Our site-investigation crews take soil cores in gardens, yards and fields, often one person at a time.
They need a tracked direct-push soil sampler that travels on a trailer, and we want 40 a year.

1. It drives our 57 mm casing, in lengths of 1,524 mm, through dense sand and stiff clay that stop a steady push of 50 kN.
2. It pulls stuck casing with at least 160 kN, and holds a hanging string of 100 kg with the engine off.
3. It also turns augers with at least 2,500 N m. Our 51 mm hexagon adapter has six M10 screws and three 12 mm pins on an 88 mm circle.
4. It passes a gateway 1,600 mm wide. Stowed on the trailer it is at most 3.2 m long and 2.3 m high, and weighs at most 2,600 kg with full tanks.
5. It presses on lawns with no more than 40 kPa on average, drives at 2.5 km/h or more, and climbs trailer ramps of 15 degrees.
6. It makes plumb holes where the ground slopes by 4 degrees along the rig, and where the ground at the hole lies up to 400 mm below the tracks.
7. One person works it by radio, and from the rig if the radio fails. There is a stop at the rig and one in the hand. A lost link also stops it.
8. If the engine dies in the field, a fitter must still be able to get at it.
9. It lives outdoors in mud and rain. The electrics are 12 V. Our workshops can saw, weld, drill and turn, and wearing pieces must be replaceable there. Our crews carry an ordinary grease gun.
10. Cost matters, but so does a long life: aim for the middle of the market.

---

**What the rig's weight can do**

With full tanks I expect about 2,390 kg, or 23.4 kN. The hole lies 627 mm ahead of the deck, and the tracks bear on the ground back to 1,486 mm behind its front. At work much of the mass hangs over the hole's side, so I put its centre about 400 mm behind the deck's front; the front then lifts at 23.4 × 1,086 / 2,113 = 12 kN of push. A stabiliser lowered behind the tracks moves the tipping line back to about 1,855 mm and gives about 14 kN.

Pushing alone therefore loses: ballast up to the 2,600 kg limit adds about 1 kN. The casing has to be struck. A bought hydraulic hammer takes 36 L/min at 210 bar, which is 12.6 kW, or 394 J a blow at 32 Hz before losses.

**Keeping the pull out of the chassis**

A pull needs no weight if it returns to the ground beside the hole. So the mast stands on its own foot, and the feed cylinder pushes between foot and carriage.

A half-stroke cylinder with doubling chains would make the mast more compact. At 160 kN it needs 320 kN, a 132 mm bore at 234 bar, and chains to keep tight in mud. I choose a direct cylinder of 101.6/50.8 mm with its rod on the foot. The full bore then pulls: 8,107 mm² × 23.4 MPa = 190 kN. The price is height, since the barrel rises with the carriage to almost 4 m. Downward, the 6,080 mm² rod side could push 142 kN and tip the rig, so it needs a pressure limit that keeps the push, carriage weight included, safely below the 12 kN that lifts the front. That leaves less than 12 kN / 6,080 mm² = 20 bar, and whether the holding valve still opens at that must be checked.

At full stroke the 50.8 mm rod is a column of about 1,720 mm. Fixed at the foot and guided above, it buckles at about 467 kN. The 1,676 mm stroke lifts the anvil's mouth to 1,770 mm above the sole and lowers it to 94 mm. That leaves 152 mm for the drive cap and the thread when a new casing goes on.

**Mast, shoes and foot**

The casing axis lies 177 mm ahead of the cylinder, so a full pull gives 190 × 0.177 = 33.6 kN m. Shoes 370 mm apart take 45 kN each, about 13 MPa on phenolic laminate.

The mast is an open pair of S355 channels, each welded from a rail, a 10 mm web and a 50 × 20 mm lip. At its root the rail's outer edge sees 33.6 kN m × 104.5 mm / 40.8 million mm⁴ = 86 MPa nominal. The welds there see more.

The foot's main plates are of 450 HB wear steel, and it has two box-tube toes, with the casing axis near their middle. A 25 mm doubler runs through the toe plates into the toes, so the pull doesn't hang on the bolts alone.

**Folding and reaching down**

Sole to top, the mast measures 2,335 mm, so it can't travel upright under 2.3 m. It folds back 56 degrees over the hood. Laying it flat would need a pivot about 700 mm higher, and as much more slide to reach the ground.

A 63/35 mm cylinder at 160 bar gives 50 kN. Its lever shrinks to 292 mm at the upright end, which leaves 14.6 kN m pushing and 10 kN m pulling. I estimate the folding assembly at 880 kg; even with its centre 0.9 m from the pivot it needs 7.8 kN m. The range runs 5 degrees past upright for sloping ground.

The mast also slides 760 mm in its cradle on greased bronze strips. Two 50/32 mm cylinders push it down with 63 kN and lift it with 37 kN. Upright, the sole starts 290 mm above the ground, so it reaches 470 mm below.

**Hammer and auger side by side**

One head that both strikes and turns would put the blows through gears and bearings. Changing heads by hand loses too: motor and reducer alone weigh 30 kg. So the hammer stays on the carriage and the rotary head swings in on a hinged arm.

The hammer floats 35 mm between laminate liners, so that it stays on the drive cap. The anvil runs in a greased bronze bush.

The auger motor gives 250 cm³ × 23.4 MPa / 2π × 4 = 3,720 N m through its 4:1 reducer, before losses. At a 250 bar stall the 42CrMo4 spindle's 52 mm neck sees 144 MPa of shear. In the working position the swing cylinder has a lever of 182 mm, so 3,720 N m asks 20.4 kN of it. Its weaker side gives 20.5 kN, and a lock valve traps the oil behind it.

The arm isn't built for 190 kN. Unless a switch sees the head parked, a valve limits the feed to 55 bar, or 45 kN. Whether arm, hinge pin and spindle bearings stand that has still to be worked out.

**Tracks**

Belts 250 mm wide on a 1,464 mm wheelbase press with 23.4 kN / 0.732 m² = 32 kPa. Each bought drive gives 2,500 N m at a 160 mm radius, or 15.6 kN. A 15 degree ramp asks 6 kN of the pair. A skid turn at full grip asks about 7.5 kN a side. Spring-applied brakes hold the rig.

The side beams are folded from 10 mm S355, with diaphragms where the box cross beams meet them. At 6 mm I estimate 250 to 335 MPa in their open rear ends in a hard skid turn, too near S355's 355 MPa for a long life. Stress falls roughly as the thickness grows, so 10 mm leaves about 335 × 6 / 10 = 201 MPa.

**Oil, wires and stopping**

A 33 kW diesel drives a 91 L/min load-sensing pump. At 234 bar that would be 35.5 kW, so the pump is power-limited. Hammer, auger, feed and swing hoses reach the carriage through a steel drag chain. They and the slide cylinders' hoses first hang in a loop under the pivot, which takes up the folding.

The console's stop button cuts the supply to valve coils and fuel solenoid. The transmitter's stop or a lost link drops a relay that feeds all coils. Lock valves and brakes then hold, and the feed cylinder's holding valve carries the rod string.

**Making forty a year**

Patterns and dies would hardly pay at this volume. Structures are mostly laser-cut, folded or sawn, then MAG-welded. The main pivot bores are finished after welding, so weld distortion doesn't reach their pins. Engine, hydraulics, tracks, rollers and bearings are bought.

**Building and servicing**

The chassis is welded and painted first. Stabiliser, running gear, cooling pack, engine, tanks, valves and covers follow. The mast is completed on trestles with its heads, drag chain and console, then lowered onto its pivots.

With a dead engine, a hand pump in the valve bank raises the mast off the hood: 1.4 L at 8 cm³ a stroke, about 180 strokes for the full swing. Strips, shoes, liners and bushes can be renewed.

**Check against the brief**

1. Casing length: met. Driving in dense ground: missed until the downward feed has its limit, then to be tested.
2. Missed so far. The cylinder gives 190 kN, but the rod puller that hangs on the hammer housing's two lugs is still to be chosen, and the foot is to be tested. With soil under the toes alone I estimate 420 MPa at the toe plates' roots and local yielding at the toes' mortises. The toes would then press about 1.7 MPa into the soil, so soft ground needs boards. Before the test the toes need thicker walls, worked out so that the mortises stay below yield at 190 kN. The cylinder's holding valve carries the 100 kg, but the string hangs on the same puller, so that too is to be tested.
3. Auger torque: 3,720 N m before losses, about 3,000 N m expected; to be tested. The reducer is rated at 3,400 N m, so the real stall torque has to be measured, and the motor's relief valves set to keep it below that. The adapter's pattern is met.
4. Size met: 1,380 mm wide, about 2.84 m long, 2.07 m high. Mass is an estimate of 2,390 kg, to be weighed.
5. Ground pressure met at 32 kPa. Speed is 3.2 km/h by the drives' rating. Ramp pull is met; balance on the ramp is to be tested.
6. Met: 5 degrees and 470 mm. On a 4 degree slope the level foot needs about 45 mm of packing under one end. Slopes across the rig are not corrected.
7. Provided for a lost or flat transmitter, missed for a dead receiver. The console's levers also run through the receiver, so if that dies only the hand pump and the valves' overrides are left. The levers need a controller of their own that starts the engine, reads the head's switch and works the valves without the receiver, and still obeys the console's stop. It may feed the coils only when switched in at the console, so that on radio the transmitter's stop and a lost link still cut them all. Every stop is to be tested.
8. Met, with patience at the pump.
9. 12 V is met; mud and rain are to be tested. Pins, slide strips, anvil and track adjusters have standard grease nipples. Strips, shoes, liners and bushes can be replaced in the workshop, but shoes and liners must be bought in milled. A new anvil needs hardening and grinding, a new spindle a gear shop, so both must be stocked as finished spares.
10. Not costed: parts and working hours must be priced before release. Long life isn't shown either. The welds of mast root, foot and side beams need a fatigue calculation first.

Other weak spots: the auger works 248 mm ahead of the hammer, so the rig must back up to auger the same hole. The operator judges depth by eye. The stress in the side beams' open rear ends is only an estimate, so a hard skid turn needs a strain test.

**Open points**

Not yet in the model that follows, and each holds up its release:

- limit on the downward feed
- rod puller
- thicker toe walls
- controller for the console's levers

The prices, the fatigue calculation and the strength check of the rotary head at 45 kN hold it up too.

design.py (build123d, millimetres) builds the pieces and their assembly, and ends with product, the parts list, where each made piece names the folder of its shop programs. Its other words: bodies: what moves as one, the first standing still; joins: how the copies of a body hold; joints: a tree, each at 0 in the pose drawn; stops: copies that meet at the end of a range; loops: pins that close a linkage; couples: gears, screws, belts and cables; rolls: how it runs on the floor; springs: their two ends; cables: drawn only; order: each copy with the way it comes from, and how far; show: about six seconds of the product at work; along: threaded on before the wire is fixed; in_place: wound, tied or threaded where it sits; yearly: how many are made in a year; spec: the ratings, loads, sizes and flows of such a product; drives: what moves each axis; tools: tool points with their payload; unit: two parts of one bought reducer or screw. Part 1 of 7:

FILE: design.py
"""Tracked direct-push soil sampler.

Chassis coordinates: x to the rig's left, y to its rear from the deck's front face, z up.
Mast coordinates: x as before, s up the mast from the fold pivot, t out from the pivot toward the tools.
Plates are sketched in the layout coordinates of their weldment, with their thickness along z.
"""
import math
from functools import cache
from itertools import accumulate, pairwise
from typing import NamedTuple

from build123d import *

RIGHT, LEFT = HANDS = (-1, 1)
SKIN, SKIN_R = 2, 2  # cover sheet and its bend radius
PILOT, CLINCH_HOLE = 3.8, 8.7  # for 4.8 tapping screws and M6 clinch nuts
PIN, PIN_PLAY, PIN_THREAD = 25, 0.25, 24
PIN_SOCKET, PIVOT_SOCKET = (14, 10, 14), (22, 16, 32)  # for ISO 2936 keys: across flats, depth of the hexagon and of its drilling
BLOCK_Z, SLIDE_BLOCK_Z, BLOCK_HALF, PORT_RISE = 150, 480, 20, 17  # valve block on a cylinder
LUG_H, LUG_T, LUG_X, LUG_HALF, LUG_R, EYE_W, EYE_R = 55, 15, 21, 31, 30, 40, 26

# Undercarriage
TRACK_X, TRACK_W, TRACK_PITCH, TRACK_LINKS, TEETH = 565, 250, 48, 82, 21
WHEEL_Z, BELT_IN, BELT_OUT = 200, 152, 176
WHEELBASE = (TRACK_LINKS - TEETH) * TRACK_PITCH / 2
SPROCKET_Y = 22
IDLER_Y = SPROCKET_Y + WHEELBASE
BEAM_HALF, BEAM_T, BEAM_Y, BEAM_Z = 84, 10, (275, 1400), (72, 279)
BEAM_IN = BEAM_HALF - BEAM_T
ROLLER_YS, ROLLER_Z = [360 + 280 * i for i in range(4)], 95
MOTOR_PLATE_T, MOTOR_PCD, SPROCKET_PCD, SPROCKET_T = 25, 176, 196, 25
BULKHEAD_Y, YOKE_Y, YOKE_T, YOKE_HALF, YOKE_H, YOKE_ARM_T = 690, 1270, 20, 58, 60, 15
RECOIL, RECOIL_SPRING_L, RECOIL_SPRING_D, RECOIL_WIRE = 25, 370, 113, 22.5
SLACKEN, TAKE_UP = 45, 30  # the idler goes back to free a new track, and on as the track stretches
ADJUSTER_RAM, ADJUSTER_ROD, ADJUSTER_FLOOR, ADJUSTER_PISTON, ADJUSTER_GLAND, ADJUSTER_NIPPLE = 45, 40, 20, 30, 25, 130
ADJUSTER_L = ADJUSTER_FLOOR + SLACKEN + ADJUSTER_PISTON + TAKE_UP + ADJUSTER_GLAND
CROSS_BEAM_YS, CROSS_BEAM, DIAPHRAGM_T, FRAME_Z = (400, 1060), 100, 10, 260
GUSSET, GUSSET_T, GUSSET_PITCH, OUTRIGGER_YS = (150, 280), 8, 68, (833, 1280)

# Deck
DECK_HALF, DECK_L, DECK_Z, DECK_T, SKIRT_Z, SKIRT_T = 660, 1670, 700, 8, 520, 3
UNDER_DECK = DECK_Z - DECK_T
FRAME_X, FRAME_T, FRONT_T, REAR_T = 322, 10, 10, 6
SEAM_X, SEAM_GAP, RUB_RAIL, RUB_RAIL_END = 470, 1.5, 25, 1730
SLOT_Y, SLOT_PITCH, SLOTS = 82, 121, 13
PIVOT_Y, PIVOT_Z, PIVOT_D, PIVOT_SEAT, PIVOT_NECK = -150, 630, 50, 58, 40
PIVOT_LUG_T, PIVOT_LUG_EDGE, BUSH_FLANGE, PIVOT_END_PLAY = 60, 8, 8, 1
STABILISER_PIVOT, STABILISER_RANGE = (1150, 440), (-36, 18)
BLADE_Y, BLADE_Z, BLADE, BLADE_HALF = 1870, 385, 100, 660
ANCHOR_Y, ANCHOR_Z, ANCHOR = 1140, 590, 100  # cross tube for the stabiliser cylinder

# Hood, tanks and boxes
HOOD_Y, HOOD_Z, POD_X, POD_Y, COVER_X = 838, 1252, -385, 535, -345
POD = [(POD_Y, DECK_Z), (POD_Y, 1080), (611, 1155), (HOOD_Y, HOOD_Z)]
SLOPE = [(470, DECK_Z), (470, 860), (HOOD_Y, 1205)]
LID_RIM_Z, LID_Z, LID_INSET = 1297, 1400, (70, 115)
LID_Y = (HOOD_Y + DECK_L) / 2
SCOOP, SCOOP_BEVEL, SCOOP_AT = (126, 148, 78), 20, (-575, 630)
POD_RISE = (POD[3][1] - POD[2][1]) / (POD[3][0] - POD[2][0])
VENT_Y, VENT_Z = (697, 1178), (765, 1163)
TANK_X, TANK_T, TANK_FLOOR_T, TANK_TOP_T = 380, 3, 4, 6
FUEL_X, FUEL_Y, FUEL_Z, FILLER = (-625, -400), (1200, 1600), 1230, (-535, 1490)
POST, POST_XS, BOW_H, BOW_Z = 40, (-325, 355), 60, 1250
BOW_YS = (HOOD_Y + SKIN + POST / 2, DECK_L - SKIN - POST / 2)
TOOLBOX, TOOLBOX_AT, TOOLBOX_ZS = (272, 526), (-524, 263), (777, 894, 910)
LATCH_YS, LATCH_Z = (141, 391), 845
LATCH_PIVOT, LATCH_OPEN, KNUCKLE_X, LID_OPEN = (15, 6), 90, 3.5, 110
VALVE_BOX, VALVE_BOX_AT, VALVE_BOX_H, VALVE_LID_Z = (272, 830), (521, 419), 100, 845
VALVE_Y, VALVE_PITCH, VALVE_SECTIONS = 290, 44, 9
BOARD, BOARD_T, BOARD_AT, BOARD_Z = (110, 240), 1.6, (475, 698), 12
CASE, CASE_LID_H, GLAND_ZS = (160, 260, 84), 6, (46, 71)
CHANNELS, CHANNEL_PITCH, SUPPLY_TERMINAL, TERMINAL_PITCH = VALVE_SECTIONS + 1, 8.4, (-39, 0), 5.08
RECEIVER_AT, RECEIVER_EARS, SIGHT_AT, SIGHT_STUDS = (560, 620), (-78, 78), (527, 1120), (-63.5, 63.5)
SWITCHES = ((-300, 805), (-220, 805), (-260, 740))  # master switch, jump post and breaker
SWITCH_X, SWITCH_Y, SWITCH_TOP, SWITCH_PLATE_T = (COVER_X + 3, -180), SLOPE[0][0] + SKIN + 1, 850, 5
FILTER_AT, BREATHER_AT, SENDER_AT = (500, 1260), (500, 1450), (-500, 1290)
HANDHOLE_AT, HANDHOLE_D, HANDHOLE_RIM, GASKET_T, BAFFLE_Y = (520, 970), 160, 220, 2, 1120
HATCH, HATCH_LAP, HATCHES = (320, 370), 22, ((-130, 1360), (420, 1360))
CRANK_Z, BELL_Y, MOUNT_H, EXHAUST_AT, STACK_X = 830, 895, 40, (180, 1480, 1185), 130

# Mast
TILT, PAST_PLUMB = 56, 5
MAST_TOP, MAST_HALF, MAST_FACE, WEB_T, LIP = 1995, 188, 395, 10, (50, 20)
RAIL_X, RAIL_T, RAIL_START, RAIL_PLAY = (143, 243), (190, 205), -110, 1
RAIL_TAIL_X, WELD_BEVEL = 200, 8
WEB_W = MAST_FACE - LIP[1] - RAIL_T[1]
SHOE_T = RAIL_T[1] + WEB_W / 2
SOLE, FOOT_TOP, FOOT_HALF, FOOT_T, FOOT_PLATE_T, FOOT_RIB_T = -340, -250, 255, (200, 400), 25, 8
TOE, TOE_T, TOE_TIP, TOE_PLATE_T, TOE_BOLT_TS, TOE_BOLT_S = 90, (133, 703), 60, 12, (158, 432, 492), (SOLE + FOOT_TOP) / 2
TOE_BEVEL, TIE_SS, CLIP_SS = 15, (50, 600, 1150, 1640), (1460, 1080)
TOE_WALL, TOE_R, TOE_SLEEVE, MORTISE_R, WASHER_T = 8, 12, (17, 32), 6, 3
DOUBLER_T, DOUBLER_H = 25, TOE - TOE_WALL - FOOT_PLATE_T  # behind the foot's front wall
TENON_T = FOOT_T[1] - FOOT_RIB_T - DOUBLER_T / 2
MORTISE = (DOUBLER_H + 1, DOUBLER_T + 2 * MORTISE_R + 2)  # with room for the doubler's welds
MORTISE_AT = (TOE_WALL + (MORTISE[0] - TOE) / 2, TENON_T - TOE_T[0])
MAST_STOP, MAST_STOP_SCREWS = 20, (-35, 35)
SLIDE_STROKE, FEED_STROKE, FEED_T = 760, 1676, 300
FEED_BORE, FEED_ROD_D = 101.6, 50.8  # 4 x 2 inch cylinder

# Cradle
CRADLE_S, CRADLE_HALF, PAN_T, EAR_T, BED_X, BED_T = (-80, 860), 295, 6, 25, (185, 315), 15
STRIP, STRIP_X, STRIP_SS, STRIP_SCREW_PITCH, SHIM_T, SPACER_T, KEEPER_T = (48, 160, 8), 220, (0, 480), 120, 1.5, 30, 20
STRIP_WEAR, GREASE_SLOT, GREASE_POCKET = 3, 8, 20  # the screws' heads lie under the face by the wear
STRIP_SINK = 11.2 + 2 * STRIP_WEAR  # for the head of ISO 10642 M5
SPACER_X = (RAIL_X[1] + RAIL_PLAY + STRIP[2], BED_X[1] - 3)
CRADLE_HOOK, CRADLE_HOOK_AT = (14, 105, 28, 120, 15), (-250, -72)  # rod, shank, bend radius and angle, tip
BED_TOP = (sum(RAIL_T) - SPACER_T - SHIM_T) / 2
KEEPER_UNDER = BED_TOP + SPACER_T + SHIM_T
KEEPER_END, KEEPER_BOLT_X, KEEPER_BOLT_SS, HOOK_SS = 560, 268, [-40 + 80 * i for i in range(8)], (168, -57)
SLIDE_X, SLIDE_T, SLIDE_PINS, INNER_WEB_X, CLEVIS_W = 255, 125, (-165, 815), 215, 50

# Drag chain: ten links up, three round the bend, four down
LINK, LINK_H, LINK_TURN, LINKS, FIRST_BENT = 95, 70, 45, 17, 10
LINK_STOPS, END_STOPS, CHAIN_STOP, HOSE_COVER_T = (-0.3, 50), (-1.5, 15), (25, 10), 391
CHAIN_X, CHAIN_HALF, CHAIN_S, CHAIN_T, CHAIN_FOOT = -420, 106, 965, 345, 45
TRAY_T, TRAY_HALF, TRAY_S, TRAY_ARM_S = 3, 122, (1190, 1810), 1230
CHAIN_TURNS, CHAIN_SPAN = [LINK_TURN * (0 <= i - FIRST_BENT < 180 / LINK_TURN) for i in range(LINKS)], LINK * (1 + math.sqrt(2))
TRAY_FLOOR = CHAIN_T - CHAIN_SPAN - CHAIN_FOOT
CRADLE_BACK = TRAY_FLOOR - TRAY_T - PAN_T
SPINE_X, REST_S, REST_PAD_T, REST_CAP_T = 150, 1130, 10, 5
FOLD_LUG_S, FOLD_LUG_SPAN, CRADLE_RIB_T = 640, 100, 15
SHELF_X, SHELF_S, SHELF_TOP, HOSE_COVER_S = (-531, -277), (360, 989), CHAIN_T - CHAIN_FOOT, (655, 1000)

# Console: side outline in (s, t)
CONSOLE_X = (335, 665)
CONSOLE = [(-62, 176), (-62, 525), (50, 525), (156, 328), (260, 268), (260, 176)]

# Carriage and heads
FACE_T, CARRIAGE_S, CHEEK_X, CHEEK_T = (397, 409), (-242, 505), (118, 133), 212
SHOE_L, SHOE_SS, THRUST_S, STEADY_S = 150, (-160, 210), (-70, -45), 300
HAMMER_HALF, HAMMER_FACE, HAMMER_WALL, HAMMER_SIDE_T, HAMMER_TOP = 92, 551, 6, 12, 320
GUIDE_S, GUIDE_W, GUIDE_PAD, PULLER_S = (-250, -85), 155, (120, 105), (-68, -42)
HAMMER_T = (FACE_T[1] + HAMMER_FACE - HAMMER_WALL) / 2
HAMMER_PORTS, PORT_SLOT = [(235, 505), (165, 470)], 34
KNEE, KNEE_TURN, KNEE_R, KNEE_Z, FERRULE_Z = 45, 24, 20, 24, (32, 66)  # the upper hose end: its bend, and its turn out from down the mast
LARGE_PLUG, SMALL_PLUGS, PLUG_L = (28, 470), [(88, 430), (200, 502), (255, 462)], 11
FLOAT, BUFFER_D, BUFFER_T, BUFFER_GIVE, BLOW, ANVIL_LIFT = 35, 120, 20, 5, 70, 12
HAMMER_BODY, HAMMER_PLAY, HAMMER_BORE, PORT_COLLAR, BUFFER_NOTCH = (144, 120), 0.3, 65, 24, (90, 25, 10)
ANVIL_D, ANVIL_PLAY, COLLAR_D, COLLAR_H = 75, 0.2, 98, 18
GUIDE_BUSH_D, GUIDE_BUSH_S, WIPER_D, WIPER_H = 85, (-180, -120), 83, 7
GREASE_S, GREASE_GROOVE = sum(GUIDE_BUSH_S) / 2, (8, 1)
STRIKE = 8  # the loaded anvil meets the piston this far above the end of its bore
ROTARY_X, ROTARY_T, ROTARY_S, SWING = -245, 612, 228, 90
HINGE, HINGE_D, HINGE_SEAT, HINGE_TUBE_L, HINGE_FLANGE, HINGE_PLATE_T = (-66, 546), 40, 48, 126, 4, 20
SWING_BASE, SWING_EYE, SWING_S, BRACKET_S, BRACKET_T = (-630, 225), (-252, 473), 295, (232, 360), 10
SWING_BORE, SWING_BLOCK_Z, SWING_PORT_PITCH, SWING_HOSE_WAY = 40, 135, 24, (-502, -456, 221, 292, 12)
NOSE_L, ARM_T, NECK_L, NECK_FLANGE_T, REDUCER_L, REDUCER_CAP = 120, 20, 84, 18, 72, 41
NECK = [(160, 0), (160, NECK_L - 24), (168, NECK_L - 20), (168, NECK_L)]
NECK_FLANGE_D, KEY_SEAT, KEY_SEAT_W, KEY_SEAT_Z = 202, ((-5, -25), (5, -25)), 6, 10
HINGE_TUBE_D, NOSE_PILOT, REDUCER_PILOT, DRIVE_PIN, HINGE_WEB_X, PARK_SWITCH = 70, 130, 150, 12, (10, 25), (-135, 510)
CONE_SEATS, CUP_SEAT = (60.02, 59.99), 94.97  # 32012: m6 under the lower cone, h6 under the one that the nut sets, N7 round the cups
NOSE_PCD, REDUCER_PCD, BEARING_W, BEARING_ZS = 200, 183, 23, (42, 103)
REDUCER_Z = NOSE_L + ARM_T + NECK_L + NECK_FLANGE_T
MOTOR_Z = REDUCER_Z + REDUCER_L + REDUCER_CAP
# The reducer is ordered with a hub for this spline: full-depth teeth in place of the stub teeth of ISO 4156
SPLINE_TEETH, SPLINE_MODULE, SPLINE_ANGLE, SPLINE_Z = 55, 1, 25, (166, 218)  # the bearing nut passes over its tips
SPLINE_TIP, SPLINE_ROOT, SPLINE_RUN_OUT = SPLINE_MODULE * (SPLINE_TEETH + 2), SPLINE_MODULE * (SPLINE_TEETH - 2.5), 5
SPINDLE_THREAD, SPINDLE_THREAD_Z = 60, (129, 142)  # M60x2-6g for a KM12 nut
SPINDLE_NECK_D, SPINDLE_NECK_R, SPINDLE_RELIEF_D, SPINDLE_RELIEF_R = 52, 10, 57, 3
HOSE_PLATE_S, HOSE_PLATE_T, HOSE_END_L = 526, 6, 95

# Hole patterns
def grid(us, vs):
    return [(u, v) for u in us for v in vs]


def circle_of(count, diameter, start=0, centre=(0, 0)):
    turns = [math.radians(start + 360 * i / count) for i in range(count)]
    return [(centre[0] + diameter / 2 * math.cos(a), centre[1] + diameter / 2 * math.sin(a)) for a in turns]


ENGINE_FEET = grid((-200, 200), (1040, 1400))
RADIATOR_EARS, RADIATOR_Y, BOBBIN_H, FAN_Z = grid((-280, 280), (780, 1090)), BOW_YS[1] + 5, 20, 950
CORE, COOLER_Y, COOLER_SCREWS = (-250, 250, 758, 1110), (1545, 1585), grid((-264, 264), (860, 1010))
COOLER_IN, COOLER_OUT = (-228, COOLER_Y[0] - 6, 790), (CORE[1] + 6, sum(COOLER_Y) / 2, 1070)
BATTERY_AT, BATTERY, TERMINALS, TERMINAL_H = (-492, 930), (207, 175, 190), grid((-75, 75), (-60,)), 18
CLAMP_PAD, CLAMP_FEET = (24, 60, 3), grid((BATTERY_AT[0] - 122, BATTERY_AT[0] + 122), (BATTERY_AT[1],))
FUSE_L, FUSE_H, EARTH_AT, EARTH_LUG_L = 55, 34, (-290, 1095), 45
CONDUIT, CONDUIT_X, CONDUIT_Y, CLIP_RISE, CLIP_FOOT = 16, 318, SWITCH_Y + 53, 11, 22  # the starter cable's way over the deck
CLIPS = [Location((225, CONDUIT_Y + CLIP_FOOT, DECK_Z), -90), *[Pos(CONDUIT_X - CLIP_FOOT, y, DECK_Z) for y in (760, 1060)]]
FUEL_FEET = grid((-590, -435), (FUEL_Y[0] - 18, FUEL_Y[1] + 18))
TANK_FEET = grid((TANK_X - 20,), (940, 1250, 1560))
HOOD_SIDE_FEET = grid((-640,), (900, 1160, 1620))
COVER_FEET = grid((-160, 280), (SLOPE[0][0] - 18,))
TOOLBOX_FEET = grid((TOOLBOX_AT[0],), (TOOLBOX_AT[1] - 180, TOOLBOX_AT[1] + 180))
VALVE_FEET = grid((VALVE_BOX_AT[0] - 60, VALVE_BOX_AT[0] + 60), (VALVE_Y - 245, VALVE_Y + 245))
HARNESS_HOLES, HARNESS_Z, CONSOLE_HOLE = grid((VALVE_BOX_AT[0] + 95, -250), (600,)), 650, (500, 90)
PRESSURE_HOLE, RETURN_HOLE, VALVE_WINDOW = (200, 710), (COOLER_IN[0], 1462), (110, 470, 20)
CASE_DRAIN_HOLE, TANK_DRAINS, DRAIN_BOSS_H = (270, 990), ((410, 1600), (-428, 1560)), 16
GROMMET_D, GROMMET_LIP = 60, 3
BOARD_HOLES = grid((-50, 50), (-115, 0, 115))
INPUT_PLUGS, OUTLET_PLUGS, COIL_PLUGS = grid((-46,), (-50, 50)), grid((-44,), (-17, 17)), grid((44,), (-68, 68))
GLANDS = [(y, z) for z, plugs in zip(GLAND_ZS, (INPUT_PLUGS + OUTLET_PLUGS, [SUPPLY_TERMINAL, *COIL_PLUGS])) for _, y in plugs]
CASE_FEET, CASE_LID_SCREWS = grid((-69, 69), (-102, 102)), grid((-69, 69), (-119, 119))
CARTRIDGES = ((0, 213, 90), (0, VALVE_PITCH, 101), (48, 213, 90), (0, -213, 90))  # shut-off, feed limit, main relief and hand pump
TRUNK_X, TRUNK_END, TRUNK_Z = 104, 222, 104
VENT_SCREWS = [*grid((860, 995, 1130), (1150,)), *grid(range(730, 1131, 100), (778,)), *grid((710,), (805, 930, 1055)), *grid((1165,), range(800, 1121, 80)),
               (735, 1105), (810, 1136)]
LID_SCREWS = grid((-250, 280), (1268,))
COVER_SCREWS = grid((-230, 260), (1235,))
VALVE_LID_SCREWS = grid((-330, 0, 330), (88,))
STRIP_SCREWS = [(STRIP_X, s + k * STRIP_SCREW_PITCH / 2) for s in STRIP_SS for k in (-1, 1)]
SHOE_SCREWS, SHOE_STUD_D, SHOE_STUD_H = grid((0,), (-52, 52)), 50, 13
NOSE_SCREWS = circle_of(8, NOSE_PCD)
FEED_SCREWS = grid((-80, 80), (-55, 55))
GUIDE_BOLTS = grid((-52, 52), (-215, -130))
CHAIN_SCREWS, HOSE_PAD_BOLTS, HOSE_PAD_T = grid((-70, 70), (-70,)), grid((-70, 70), (1425, 1470)), 3
HOSE_COVER_SCREWS = grid((675, 830, 980), (278,))
CONSOLE_BOLTS = grid((400, 600), (-30, 20))
SELECTOR_XS, LAMP_X, LEVER_XS, STOP_X = (388, 435), 503, (380, 468, 556), 620
SENDER_SCREWS = circle_of(2, 70, 90, SENDER_AT)
FILTER_SCREWS = circle_of(2, 126, 90, FILTER_AT) + circle_of(2, 100, 90, BREATHER_AT)
HANDHOLE_SCREWS, HATCH_SCREWS = circle_of(8, 194), grid([hand * (HATCH[0] - HATCH_LAP) / 2 for hand in HANDS], (-135, 135))
HINGE_LEAF_SCREWS, LATCH_SCREWS = grid((-180, 0, 180), (-12,)), (-12, 12)
BIG_PORTS = [*grid((-450, -385, -320), (338,)), *grid((-465, -400, -335), (379,))]
DRAIN_PORT, FEED_PORT_XS = (-506, 338), (-42, 6)
SWING_PORTS, SWING_PORT_L = grid((SWING_BORE / 2 + PORT_RISE + 10,), [SWING_BLOCK_Z + k * SWING_PORT_PITCH / 2 for k in (1, -1)]), 12


# ---------------------------------------------------------------- Frames and places
def toward(point, way, across=None):
    """A place whose z points along way."""
    return Plane(point, x_dir=across, z_dir=way).location


def side(x):
    """For a plate sketched in (y, z) or (s, t), whose thickness runs from x to the left."""
    return Plane.YZ.offset(x).location


def sides(x, thickness):
    return [side(-x - thickness), side(x)]


def across(y):
    """For a plate sketched in (x, z) or (x, t), whose thickness runs from y forward, or down the mast."""
    return Plane.XZ.offset(-y).location


def flipped(z, thickness):
    """A level plate drawn for the left, and turned over for the right."""
    return [Location((0, 0, z + thickness), (0, 180, 0)), Pos(0, 0, z)]


def outboard(hand, y, z=WHEEL_Z, out=0):
    """On a track's middle plane, z pointing outward."""
    return toward((hand * (TRACK_X + out), y, z), (hand, 0, 0), (0, 1, 0))


def at(frame, *point):
    return (frame * Pos(*point)).position


def ram(base, eye, pin):
    """Places of a cylinder's barrel and rod between two pins."""
    return [toward(p, Vector(eye) - Vector(base), pin) for p in (base, eye)]


def swung(point, centre, degrees):
    turned_arm = (Vector(point) - Vector(centre)).rotate(Axis.Z, degrees)
    return Vector(centre) + turned_arm


def chain_places():
    place, places = MAST * Pos(CHAIN_X, CHAIN_S, CHAIN_T), []
    for turn in CHAIN_TURNS:
        places.append(place * Rot(-turn, 0, 0))
        place = places[-1] * Pos(0, LINK, 0)
    return places


OVER = Rot(180, 0, 0)
MAST = Location((0, PIVOT_Y, PIVOT_Z), (90 - TILT, 0, 0))
HEAD = MAST * toward((ROTARY_X, ROTARY_S, ROTARY_T), (0, 1, 0), (1, 0, 0))
TOOL = MAST * toward((0, 0, HAMMER_T), (0, 1, 0), (1, 0, 0))
FEED = MAST * toward((0, 0, FEED_T), (0, 1, 0), (1, 0, 0))
HINGE_AT = MAST * toward((HINGE[0], HAMMER_TOP + HINGE_PLATE_T, HINGE[1]), (0, 1, 0), (1, 0, 0))
PAST_KNEE = Location((KNEE_R, 0, KNEE_Z), (0, KNEE, 0)) * Pos(-KNEE_R, 0, -FERRULE_Z[0])
HINGE_GAP = HINGE_TUBE_L + 2 * HINGE_FLANGE + 1
CHAIN = chain_places()
CHAIN_ENDS = [CHAIN[0], CHAIN[-1] * Pos(0, LINK, 0) * OVER]
REST_TOPS = [MAST * Pos(hand * SPINE_X, REST_S, CRADLE_BACK + PAN_T - REST_PAD_T - REST_CAP_T) for hand in HANDS]
FOLD_BASE, FOLD_EYE = Vector(0, CROSS_BEAM_YS[0], FRAME_Z + LUG_H), at(MAST, 0, FOLD_LUG_S, CRADLE_BACK - LUG_H)
FOLD_LENGTHS = tuple((swung((FOLD_EYE.Y, FOLD_EYE.Z), (PIVOT_Y, PIVOT_Z), a) - Vector(FOLD_BASE.Y, FOLD_BASE.Z)).length for a in (0, 0, TILT + PAST_PLUMB))
BLADE_BASE, BLADE_EYE = (ANCHOR_Y + ANCHOR / 2 + LUG_H, ANCHOR_Z), (BLADE_Y - BLADE / 2 - LUG_H, BLADE_Z)
BLADE_LENGTHS = tuple((swung(BLADE_EYE, STABILISER_PIVOT, a) - Vector(BLADE_BASE)).length for a in (STABILISER_RANGE[1], 0, STABILISER_RANGE[0]))
SWING_LENGTHS = tuple((swung(SWING_EYE, HINGE, -a) - Vector(SWING_BASE)).length for a in (0, 0, SWING))
SLIDE_LENGTHS = tuple(SLIDE_PINS[1] - SLIDE_PINS[0] + out for out in (0, 0, SLIDE_STROKE))
FOLD_RAM = ram(FOLD_BASE, FOLD_EYE, (-1, 0, 0))
BLADE_RAM = ram((0, *BLADE_BASE), (0, *BLADE_EYE), (1, 0, 0))
SWING_RAM = [MAST * p for p in ram((SWING_BASE[0], SWING_S, SWING_BASE[1]), (SWING_EYE[0], SWING_S, SWING_EYE[1]), (0, -1, 0))]
SLIDE_RAMS = [[MAST * p for p in ram((h * SLIDE_X, SLIDE_PINS[1], SLIDE_T), (h * SLIDE_X, SLIDE_PINS[0], SLIDE_T), (-1, 0, 0))] for h in HANDS]
PIVOTS = [toward((hand * (FRAME_X + PIVOT_LUG_T), y, z), (hand, 0, 0)) for y, z in ((PIVOT_Y, PIVOT_Z), STABILISER_PIVOT) for hand in HANDS]
PIVOT_GRIP = FRAME_X + PIVOT_LUG_T - CRADLE_HALF


def slope_plane(a, b):
    """The plane across the rig through two points of a side outline; its origin lies midway."""
    return Plane((0, (a[0] + b[0]) / 2, (a[1] + b[1]) / 2), (1, 0, 0), (0, a[1] - b[1], b[0] - a[0]))


PANEL, LEVER_DECK, COVER_SLOPE = slope_plane(*CONSOLE[1:3]), slope_plane(*CONSOLE[3:5]), slope_plane(*SLOPE[1:])
TRIM_SCREWS = [(slope_plane(a, b), (POD_X + 14, v)) for (a, b), vs in zip(pairwise(POD), ((40, 130), (-35, 0, 35), (-70, 60))) for v in vs]
PANEL_SCREWS = grid((CONSOLE_X[0] + 14, CONSOLE_X[1] - 14), (-38, 38))


# ---------------------------------------------------------------- Features
class Round(NamedTuple):
    """A circle that an outline wraps round."""
    x: float
    y: float
    r: float


def profile(points):
    """A sketch through corners (x, y), rounded corners (x, y, radius) and Rounds."""
    spots = [Vector(p[0], p[1]) for p in points]
    sense = math.copysign(1, sum(a.cross(b).Z for a, b in pairwise(spots + spots[:1])))
    circles = []
    for i, p in enumerate(points):
        if len(p) == 2 or isinstance(p, Round):
            circles.append((spots[i], sense * p[2] if len(p) == 3 else 0))
            continue
        back, on = (spots[i - 1] - spots[i]).normalized(), (spots[(i + 1) % len(spots)] - spots[i]).normalized()
        circles.append((spots[i] + (back + on) * (p[2] / abs(on.cross(back).Z)), math.copysign(p[2], on.cross(back).Z)))
    runs = []
    for (a, ra), (b, rb) in pairwise(circles + circles[:1]):
        way = (b - a).normalized().rotate(Axis.Z, -math.degrees(math.asin((rb - ra) / (b - a).length)))
        out = Vector(way.Y, -way.X)
        runs.append((a + out * ra, b + out * rb, way))
    edges = []
    for (start, end, way), (following, _, _) in pairwise(runs + runs[:1]):
        edges.append(Edge.make_line(start, end))
        if (following - end).length > 1e-6:
            edges.append(Edge.make_tangent_arc(end, way, following))
    return Face(Wire(edges))


def rect(u0, u1, v0, v1, r=0):
    return [(u, v, r) if r else (u, v) for u, v in ((u0, v0), (u1, v0), (u1, v1), (u0, v1))]


def centred(width, height, r=0, u=0, v=0):
    return rect(u - width / 2, u + width / 2, v - height / 2, v + height / 2, r)


def slot(a, b, width):
    return [Round(*a, width / 2), Round(*b, width / 2)]


def slab(points, thickness, on=Plane.XY, mode=Mode.ADD):
    return extrude(on * profile(points), thickness, dir=on.z_dir, mode=mode)


def windows(outlines, on=Plane.XY, reach=500):
    extrude([on.offset(-reach) * profile(o) for o in outlines], 2 * reach, dir=on.z_dir, mode=Mode.SUBTRACT)


def holes(d, points, on=Plane.XY, reach=500):
    with Locations(*[on.location * Pos(*p) for p in points]):
        Cylinder(d / 2, 2 * reach, mode=Mode.SUBTRACT)


def block(x0, x1, y0, y1, z0, z1, r=0, mode=Mode.ADD):
    slab(rect(x0, x1, y0, y1, r), z1 - z0, Plane.XY.offset(z0), mode)


def bar(d, a, b, mode=Mode.ADD):
    a, b = Vector(a), Vector(b)
    with Locations(toward((a + b) / 2, b - a)):
        Cylinder(d / 2, (b - a).length, mode=mode)


def turned(points, on=Plane.XY, mode=Mode.ADD):
    """Revolves an outline of (diameter, z) about z."""
    half = Face(Wire.make_polygon([(d / 2, 0, z) for d, z in points]))
    revolve(on * half, Axis(on.origin, on.z_dir), mode=mode)


def ring(inner, outer, z0, z1, mode=Mode.ADD):
    turned([(inner, z0), (outer, z0), (outer, z1), (inner, z1)], mode=mode)


def hexagon(flats, z0, z1, on=Plane.XY, mode=Mode.ADD):
    slab(circle_of(6, flats / math.cos(math.pi / 6)), z1 - z0, on.offset(z0), mode)


def spline(tip, play=0):
    """The outline of the spindle's spline, or with play that of its hub's bore."""
    pressure = math.radians(SPLINE_ANGLE)
    base = SPLINE_TEETH * SPLINE_MODULE * math.cos(pressure)
    at_base = math.pi / 2 / SPLINE_TEETH + math.tan(pressure) - pressure
    flank = [(d / 2, at_base - math.tan(math.acos(base / d)) + math.acos(base / d) + 2 * play / d) for d in (SPLINE_ROOT + 5 * play, (SPLINE_ROOT + tip) / 2, tip)]
    tooth = [(r, -half) for r, half in flank] + flank[::-1]
    corners = [(r, half + math.tau * (i + 0.5) / SPLINE_TEETH) for i in range(SPLINE_TEETH) for r, half in tooth]
    return [(r * math.cos(a), r * math.sin(a)) for r, a in corners]


def tapped(d, core, thread, depth, mouth, way):
    """A blind tapped hole with its drilled core and point."""
    turned([(0, 0), (d, 0), (d, thread), (core, thread), (core, depth), (0, depth + 0.3 * core)], Plane(mouth, z_dir=way), Mode.SUBTRACT)


def key_socket(flats, depth, drilled, top):
    hexagon(flats, top - depth, top, mode=Mode.SUBTRACT)
    ring(0, flats + 0.5, top - drilled, top, Mode.SUBTRACT)


def box_tube(width, height, wall, length, r=None):
    r = r or 2 * wall
    slab(centred(width, height, r), length)
    slab(centred(width - 2 * wall, height - 2 * wall, r - wall), length, mode=Mode.SUBTRACT)


def folded(points, start, end, t=SKIN, r=SKIN_R, on=Plane.XY):
    """A folded strip whose metal lies to the left of the line through points, from start to end along the plane's normal."""
    spots = [Vector(p) for p in points]
    lefts = [(b - a).normalized().rotate(Axis.Z, 90) for a, b in pairwise(spots)]
    near, far = [], []
    for spot, before, after in zip(spots, lefts[:1] + lefts, lefts + lefts[-1:]):
        other, turn = spot + (before + after) * (t / (1 + before.dot(after))), before.cross(after).Z
        radii = [(), ()] if abs(turn) < 1e-9 else [(r + t,), (r,)] if turn > 0 else [(r,), (r + t,)]
        near.append((spot.X, spot.Y, *radii[0]))
        far.append((other.X, other.Y, *radii[1]))
    slab(near + far[::-1], end - start, on.offset(start))


def flange(on, a, b, angle, outline, t=SKIN, r=SKIN_R):
    """Folds a wall up from the edge a to b of the sheet that lies on the plane, left of that edge.
    The outline has u along the edge from its middle, and v away from the bend. Returns the wall's plane."""
    a, b = on.from_local_coords(a), on.from_local_coords(b)
    hinge = Axis(a + on.z_dir * (r + t), a - b)
    revolve(Face(Wire.make_polygon([a, b, b + on.z_dir * t, a + on.z_dir * t])), hinge, angle)
    normal = on.z_dir.rotate(Axis((0, 0, 0), a - b), angle)
    wall = Plane((a + b) / 2 + (on.z_dir - normal) * (r + t), a - b, normal)
    slab(outline, t, wall)
    return wall


def tray(width, length, height):
    """An open box of cover sheet about the origin, with closed corners and reliefs."""
    back = SKIN + SKIN_R
    floor = centred(width - 2 * back, length - 2 * back)
    slab(floor, SKIN)
    for (a, b), half in zip(pairwise(floor + floor[:1]), 2 * (width / 2 - SKIN - 0.5, length / 2)):
        flange(Plane.XY, a, b, 90, rect(-half, half, 0, height - back))


# ---------------------------------------------------------------- Standard parts
@cache
def make_cap_screw(d, length):
    head, key = {6: (10, 5), 8: (13, 6), 10: (16, 8), 12: (18, 10), 16: (24, 14)}[d]
    with BuildPart() as part:
        turned([(0, -length), (d, -length), (d, 0), (head, 0), (head, 0.9 * d), (0.88 * head, d), (0, d)])
        hexagon(key, 0.45 * d, d, mode=Mode.SUBTRACT)
    return part.part


@cache
def make_bolt(d, length):
    flats, head = {6: (10, 4), 8: (13, 5.3), 10: (16, 6.4), 12: (18, 7.5), 16: (24, 10)}[d]
    with BuildPart() as part:
        hexagon(flats, 0, head)
        ring(0, d, -length, 0)
    return part.part


@cache
def make_nut(d):
    flats, height = {6: (10, 5.2), 8: (13, 6.8), 10: (16, 8.4), 14: (19, 7), 16: (24, 14.8), 18: (24, 4), 20: (30, 18), 22: (27, 7), 36: (55, 31), 48: (75, 38)}[d]
    with BuildPart() as part:
        hexagon(flats, 0, height)
        Hole(d / 2)
    return part.part


@cache
def make_tapping_screw():
    with BuildPart() as part:
        turned([(0, -13), (1, -13), (4.8, -9.2), (4.8, 0), (9.1, 0), (9.1, 2.3), (6.1, 4), (0, 4)])
        for outline in (centred(5, 1), centred(1, 5)):
            slab(outline, 2, Plane.XY.offset(2), Mode.SUBTRACT)
    return part.part


@cache
def make_strip_screw():
    with BuildPart() as part:
        turned([(0, -16), (5, -16), (5, -3.1), (11.2, 0), (0, 0)])
        hexagon(3, -2, 0, mode=Mode.SUBTRACT)
    return part.part


@cache
def make_board_screw():
    with BuildPart() as part:
        turned([(0, -6), (3, -6), (3, 0), (5.6, 0), (5.6, 1.1), (3.2, 2.4), (0, 2.4)])
    return part.part


@cache
def make_shoe_washer():
    with BuildPart() as part:
        ring(13, 24, 0, 2.5)
    return part.part


@cache
def make_toe_washer():
    with BuildPart() as part:
        ring(17, 30, 0, WASHER_T)
    return part.part


@cache
def make_button_screw():
    with BuildPart() as part:
        turned([(0, -12), (6, -12), (6, 0), (10.5, 0), (10.5, 0.5), (9.5, 1.3), (4.4, 3.3), (0, 3.3)])
        hexagon(4, 1.2, 3.3, mode=Mode.SUBTRACT)
    return part.part


@cache
def make_clinch_nut():
    with BuildPart() as part:
        turned([(6, -0.9), (CLINCH_HOLE, -0.9), (CLINCH_HOLE, 0), (11, 0), (11, 4), (6, 4)])
    return part.part


@cache
def socket_plug(d, head, key):
    """DIN 908, with its sealing ring."""
    with BuildPart() as part:
        turned([(0, -PLUG_L), (d, -PLUG_L), (d, 0), (d + 5, 0), (d + 5, head - 0.5), (d + 4, head), (0, head)])
        hexagon(key, -3, head, mode=Mode.SUBTRACT)
    return part.part


def make_large_plug():
    return socket_plug(22, 6, 10)


def make_small_plug():
    return socket_plug(14, 4, 6)


@cache
def make_thumb_screw():  # DIN 653
    with BuildPart() as part:
        turned([(0, -12), (6, -12), (6, 0), (24, 0), (24, 4.5), (23, 5), (0, 5)])
    return part.part


@cache
def make_weld_nut():  # DIN 977
    with BuildPart() as part:
        ring(0, 18.5, 0, 1.5)
        hexagon(10, 1.5, 6)
        Hole(3)
    return part.part


@cache
def make_grommet(grip):
    bore, rim = GROMMET_D - 2 * GROMMET_LIP, GROMMET_D + 8
    with BuildPart() as part:
        turned([(bore, -GROMMET_LIP), (rim, -GROMMET_LIP), (rim, 0), (GROMMET_D, 0), (GROMMET_D, grip), (rim, grip), (rim, grip + GROMMET_LIP), (bore, grip + GROMMET_LIP)])
    return part.part


@cache
def make_grease_nipple():
    with BuildPart() as part:
        turned([(0, -6), (8, -6), (8, 0), (5, 5), (4.5, 9), (6.5, 11), (4.5, 14), (0, 14)])
        hexagon(11, 0, 5)
    return part.part


@cache
def make_angled_nipple():
    with BuildPart() as part:
        ring(0, 8, -6, 0)
        hexagon(9, 0, 15)
        turned([(0, 0), (4.5, 0), (4.5, 9), (6.5, 11), (4.5, 14), (0, 14)], Plane((0, 0, 11.5), z_dir=(1, 0, 0)))
    return part.part


# ---------------------------------------------------------------- Pins, bushes and cylinders
@cache
def pin(grip):
    """A clevis bolt, drilled for grease: its head lies above z = 0 and is held by a key while an M20 nut clamps it in the fork."""
    d, shoulder, tip = PIN - PIN_PLAY, 1 - grip, -grip - PIN_THREAD
    with BuildPart() as part:
        turned([(0, tip), (17, tip), (20, tip + 1.5), (20, shoulder - 5), (16.4, shoulder - 5), (16.4, shoulder), (d - 1, shoulder),
                (d, shoulder + 0.5), (d, 0), (38, 0), (38, 7), (36, 8), (0, 8)])
        tapped(8, 6.8, 8, 52, (0, 0, tip), (0, 0, 1))
        key_socket(*PIN_SOCKET, 8)
        bar(4, (0, 0, tip + 48), (0, PIN, tip + 48), Mode.SUBTRACT)  # grease way
    return part.part


def make_cylinder_pin():
    return pin(2 * (LUG_X + LUG_T))


def make_anchor_pin():
    return pin(CRADLE_HALF - INNER_WEB_X)


def make_clevis_pin():
    return pin(CLEVIS_W)


def make_swing_pin():
    return pin(BRACKET_S[1] - BRACKET_S[0])


@cache
def make_cylinder_lug():
    with BuildPart() as part:
        slab([(-LUG_HALF, 0), (LUG_HALF, 0), Round(0, LUG_H, LUG_R)], LUG_T)
        holes(PIN, [(0, LUG_H)])
    return part.part


@cache
def make_pivot_bush():
    seat = PIVOT_SEAT + 0.06
    with BuildPart() as part:
        turned([(PIVOT_D, -PIVOT_LUG_T), (seat - 1, -PIVOT_LUG_T), (seat, 1.5 - PIVOT_LUG_T), (seat, 0), (86, 0), (86, BUSH_FLANGE - 1),
                (84, BUSH_FLANGE), (PIVOT_D + 2, BUSH_FLANGE), (PIVOT_D, BUSH_FLANGE - 1)])
    return part.part


@cache
def make_pivot_pin():
    """Runs in the bush; an M36 nut draws the cradle's ear or the stabiliser's arm against its shoulder."""
    journal, neck, shoulder, tip, top = PIVOT_D - 0.2, PIVOT_NECK - 0.1, EAR_T - PIVOT_GRIP, -PIVOT_GRIP - 36, BUSH_FLANGE + 9
    with BuildPart() as part:
        turned([(0, tip), (32, tip), (36, tip + 2), (36, -PIVOT_GRIP - 3), (32.8, -PIVOT_GRIP - 3), (32.8, 2 - PIVOT_GRIP), (neck - 2, 2 - PIVOT_GRIP),
                (neck, 3 - PIVOT_GRIP), (neck, shoulder), (journal - 1, shoulder), (journal, shoulder + 0.5), (journal, BUSH_FLANGE + PIVOT_END_PLAY),
                (62, BUSH_FLANGE + PIVOT_END_PLAY), (62, top - 2), (58, top), (0, top)])
        key_socket(*PIVOT_SOCKET, top)
        tapped(8, 6.8, 8, 52 - PIVOT_SOCKET[2], (0, 0, top - PIVOT_SOCKET[2]), (0, 0, -1))
        bar(4, (0, 0, top - 48), (0, PIVOT_D, top - 48), Mode.SUBTRACT)  # grease way
    return part.part


CAP_END, PISTON_L, GLAND_L = 55, 40, 40

@cache
def barrel(bore, rod_d, lengths, eye_width, block_z=BLOCK_Z):
    """A welded cylinder's barrel along z from its base pin; lengths are closed, as drawn and open."""
    gland, outer = CAP_END + PISTON_L + lengths[2] - lengths[0], bore + 10
    with BuildPart() as part:
        turned([(0, 35), (outer, 35), (outer, gland - 20), (outer + 6, gland - 20), (outer + 6, gland + GLAND_L), (rod_d + 0.1, gland + GLAND_L),
                (rod_d + 0.1, gland), (bore, gland), (bore, CAP_END), (0, CAP_END)])
        bar(min(outer, eye_width - 2, 2 * EYE_R - 2), (0, 0, 0), (0, 0, 35))
        bar(2 * EYE_R, (-eye_width / 2, 0, 0), (eye_width / 2, 0, 0))
        holes(PIN, [(0, 0)], Plane.YZ)
        block(-BLOCK_HALF, BLOCK_HALF, bore / 2 + 1, bore / 2 + PORT_RISE + 10, block_z - 32, block_z + 32, 3)  # lock valve with the ports
        bar(12, (0, outer / 2 + 3, CAP_END), (0, outer / 2 + 3, gland - 10))  # oil way to both ends
    return part.part


@cache
def piston_rod(bore, rod_d, lengths, eye_width):
    piston = CAP_END - lengths[0]
    with BuildPart() as part:
        turned([(0, piston), (bore - 0.1, piston), (bore - 0.1, piston + PISTON_L), (rod_d, piston + PISTON_L), (rod_d, 0), (0, 0)])
        bar(2 * EYE_R, (-eye_width / 2, 0, 0), (eye_width / 2, 0, 0))
        holes(PIN, [(0, 0)], Plane.YZ)
    return part.part


def make_fold_barrel():
    return barrel(63, 35, FOLD_LENGTHS, EYE_W)


def make_fold_rod():
    return piston_rod(63, 35, FOLD_LENGTHS, EYE_W)


def make_stabiliser_barrel():
    return barrel(63, 35, BLADE_LENGTHS, EYE_W)


def make_stabiliser_rod():
    return piston_rod(63, 35, BLADE_LENGTHS, EYE_W)


@cache
def make_swing_barrel():  # its ports lie under the lock valve, so that the hoses stay below the shelf as it swings
    with BuildPart() as part:
        add(barrel(SWING_BORE, 22, SWING_LENGTHS, 104, SWING_BLOCK_Z))
        for y, z in SWING_PORTS:
            bar(14, (0, y, z), (0, y - SWING_PORT_L, z), Mode.SUBTRACT)  # M14 x 1.5
    return part.part


def make_swing_rod():
    return piston_rod(SWING_BORE, 22, SWING_LENGTHS, 88)


def make_slide_barrel():
    return barrel(50, 32, SLIDE_LENGTHS, CRADLE_HALF - INNER_WEB_X - 2 * PAN_T - 1, SLIDE_BLOCK_Z)


@cache
def make_slide_rod():
    with BuildPart() as part:
        add(piston_rod(50, 32, SLIDE_LENGTHS, CLEVIS_W))
        block(-CLEVIS_W / 2, CLEVIS_W / 2, -EYE_R, EYE_R, -55, 0)
        holes(PIN, [(0, 0)], Plane.YZ)
        block(-10.5, 10.5, -30, 30, -34, 30, mode=Mode.SUBTRACT)
    return part.part


FEED_PISTON, FEED_TOP, FEED_FLANGE_T = (1810, 1890), 1915, 25


@cache
def make_feed_barrel():
    flange_under = THRUST_S[0] - FEED_FLANGE_T
    with BuildPart() as part:
        ring(0, 120, flange_under - 90, FEED_TOP)
        block(-104, 104, -80, 80, flange_under, THRUST_S[0], 20)
        holes(17.5, FEED_SCREWS)
        block(-58, 24, -72, -15, FEED_TOP - 50, FEED_TOP)  # port block with the holding valve
        ring(0, FEED_BORE, FEED_PISTON[0] - FEED_STROKE, FEED_PISTON[1], Mode.SUBTRACT)
        holes(FEED_ROD_D + 0.1, [(0, 0)])
        for x in FEED_PORT_XS:
            bar(22, (x, -72, FEED_TOP - 20), (x, -56, FEED_TOP - 20), Mode.SUBTRACT)
    return part.part


@cache
def make_feed_rod():
    with BuildPart() as part:
        turned([(0, SOLE + 4), (44, SOLE + 4), (48, SOLE + 6), (48, FOOT_TOP), (72, FOOT_TOP), (72, FOOT_TOP + 20), (FEED_ROD_D, FOOT_TOP + 30),
                (FEED_ROD_D, FEED_PISTON[0]), (FEED_BORE - 0.1, FEED_PISTON[0]), (FEED_BORE - 0.1, FEED_PISTON[1]), (0, FEED_PISTON[1])])
    return part.part


# ---------------------------------------------------------------- Undercarriage
def on_track(pitches):
    """The place so many pitches along the belt from its front; z points out of the belt, and lies at the wheels' centres."""
    run, half = (pitches + TEETH / 4) % TRACK_LINKS, TRACK_LINKS / 2
    wheel = Location() if run < half else Location((0, WHEELBASE, 0), (180, 0, 0))
    wrapped = min(run % half, TEETH / 2)
    return wheel * Rot(180 - wrapped * 360 / TEETH, 0, 0) * Pos(0, (run % half - wrapped) * TRACK_PITCH, 0)


@cache
def make_rubber_track():
    edge = TRACK_W / 2
    root = Wire.make_polygon([(x, y, BELT_OUT - 5) for x, y in ((18, -36), (edge - 1, -27), (edge - 1, 27), (18, 36))])
    tread = Wire.make_polygon([(x, y, WHEEL_Z) for x, y in ((24, -28), (edge - 6, -17), (edge - 6, 17), (24, 28))])
    lug = Solid.make_loft([root, tread], ruled=True)
    with BuildPart() as part:
        slab(slot((0, 0), (WHEELBASE, 0), 2 * BELT_OUT), TRACK_W, Plane.YZ.offset(-edge))
        windows([slot((0, 0), (WHEELBASE, 0), 2 * BELT_IN)], Plane.YZ)
        add([on_track(i + 0.5) * Rot(0, 0, 180 * i) * lug for i in range(TRACK_LINKS)])
        with Locations(*[on_track(i + 0.5) * Pos(x, 0, BELT_IN - 8) for i in range(TRACK_LINKS) for x in (-28, 28)]):
            Box(20, 20, 24)  # guide horns
        with Locations(*[on_track(i) * Pos(0, 0, BELT_OUT - 12) for i in range(TRACK_LINKS)]):
            Box(30, 26, 40, mode=Mode.SUBTRACT)  # sprocket holes
        split(bisect_by=Plane.XY.offset(-WHEEL_Z))
    return part.part


@cache
def make_left_beam_half():
    """The track beam is too deep for the brake: two halves are welded along its top."""
    low, top = BEAM_Z
    with BuildPart() as part:
        folded([(BEAM_HALF, low), (BEAM_HALF, top), (0, top)], -BEAM_Y[1], -BEAM_Y[0], BEAM_T, 14, Plane.XZ)
        holes(13.5, [(y, ROLLER_Z) for y in ROLLER_YS], Plane.YZ)
        holes(24, [(BULKHEAD_Y + ADJUSTER_NIPPLE, WHEEL_Z)], Plane.YZ)  # grease gun to the adjuster
        windows([centred(44, 260, 10, v=BEAM_Y[1])])
    return part.part


@cache
def make_right_beam_half():
    with BuildPart() as part:
        mirror(make_left_beam_half(), Plane.YZ)
    return part.part


@cache
def make_beam_cap():
    with BuildPart() as part:
        slab([(-BEAM_HALF, BEAM_Z[0]), (BEAM_HALF, BEAM_Z[0]), (BEAM_HALF, BEAM_Z[1], 24), (-BEAM_HALF, BEAM_Z[1], 24)], BEAM_T)
    return part.part


@cache
def make_beam_bulkhead():
    with BuildPart() as part:
        slab(centred(2 * BEAM_IN, 100, v=WHEEL_Z), 15)
        holes(21, [(0, WHEEL_Z)])
    return part.part


def beam_inside(low):
    top = BEAM_Z[1] - BEAM_T
    return [(-BEAM_IN, low), (BEAM_IN, low), (BEAM_IN, top, 15), (-BEAM_IN, top, 15)]


@cache
def make_front_diaphragm():  # carries a wall of the cross beam on through the track beam
    with BuildPart() as part:
        slab(beam_inside(150), DIAPHRAGM_T)
    return part.part


@cache
def make_rear_diaphragm():  # likewise, round the recoil spring
    with BuildPart() as part:
        slab(beam_inside(100), DIAPHRAGM_T)
        holes(RECOIL_SPRING_D + 8, [(0, WHEEL_Z)])
    return part.part


@cache
def make_square_bar():
    with BuildPart() as part:
        slab(centred(15, 15), 180)
    return part.part


@cache
def make_motor_plate():
    with BuildPart() as part:
        slab([Round(SPROCKET_Y, WHEEL_Z, 118), (340, 112), (340, 255), (BEAM_Y[0], BEAM_Z[1])], MOTOR_PLATE_T)
        holes(141, [(SPROCKET_Y, WHEEL_Z)])
        holes(13.5, circle_of(8, MOTOR_PCD, centre=(SPROCKET_Y, WHEEL_Z)))
    return part.part


@cache
def make_travel_motor():
    with BuildPart() as part:
        turned([(0, -185), (110, -185), (140, -160), (140, -BEAM_HALF), (204, -BEAM_HALF), (204, -58), (150, -50), (150, -31), (110, -31), (110, 60), (0, 60)])
        holes(12, circle_of(8, MOTOR_PCD))
    return part.part
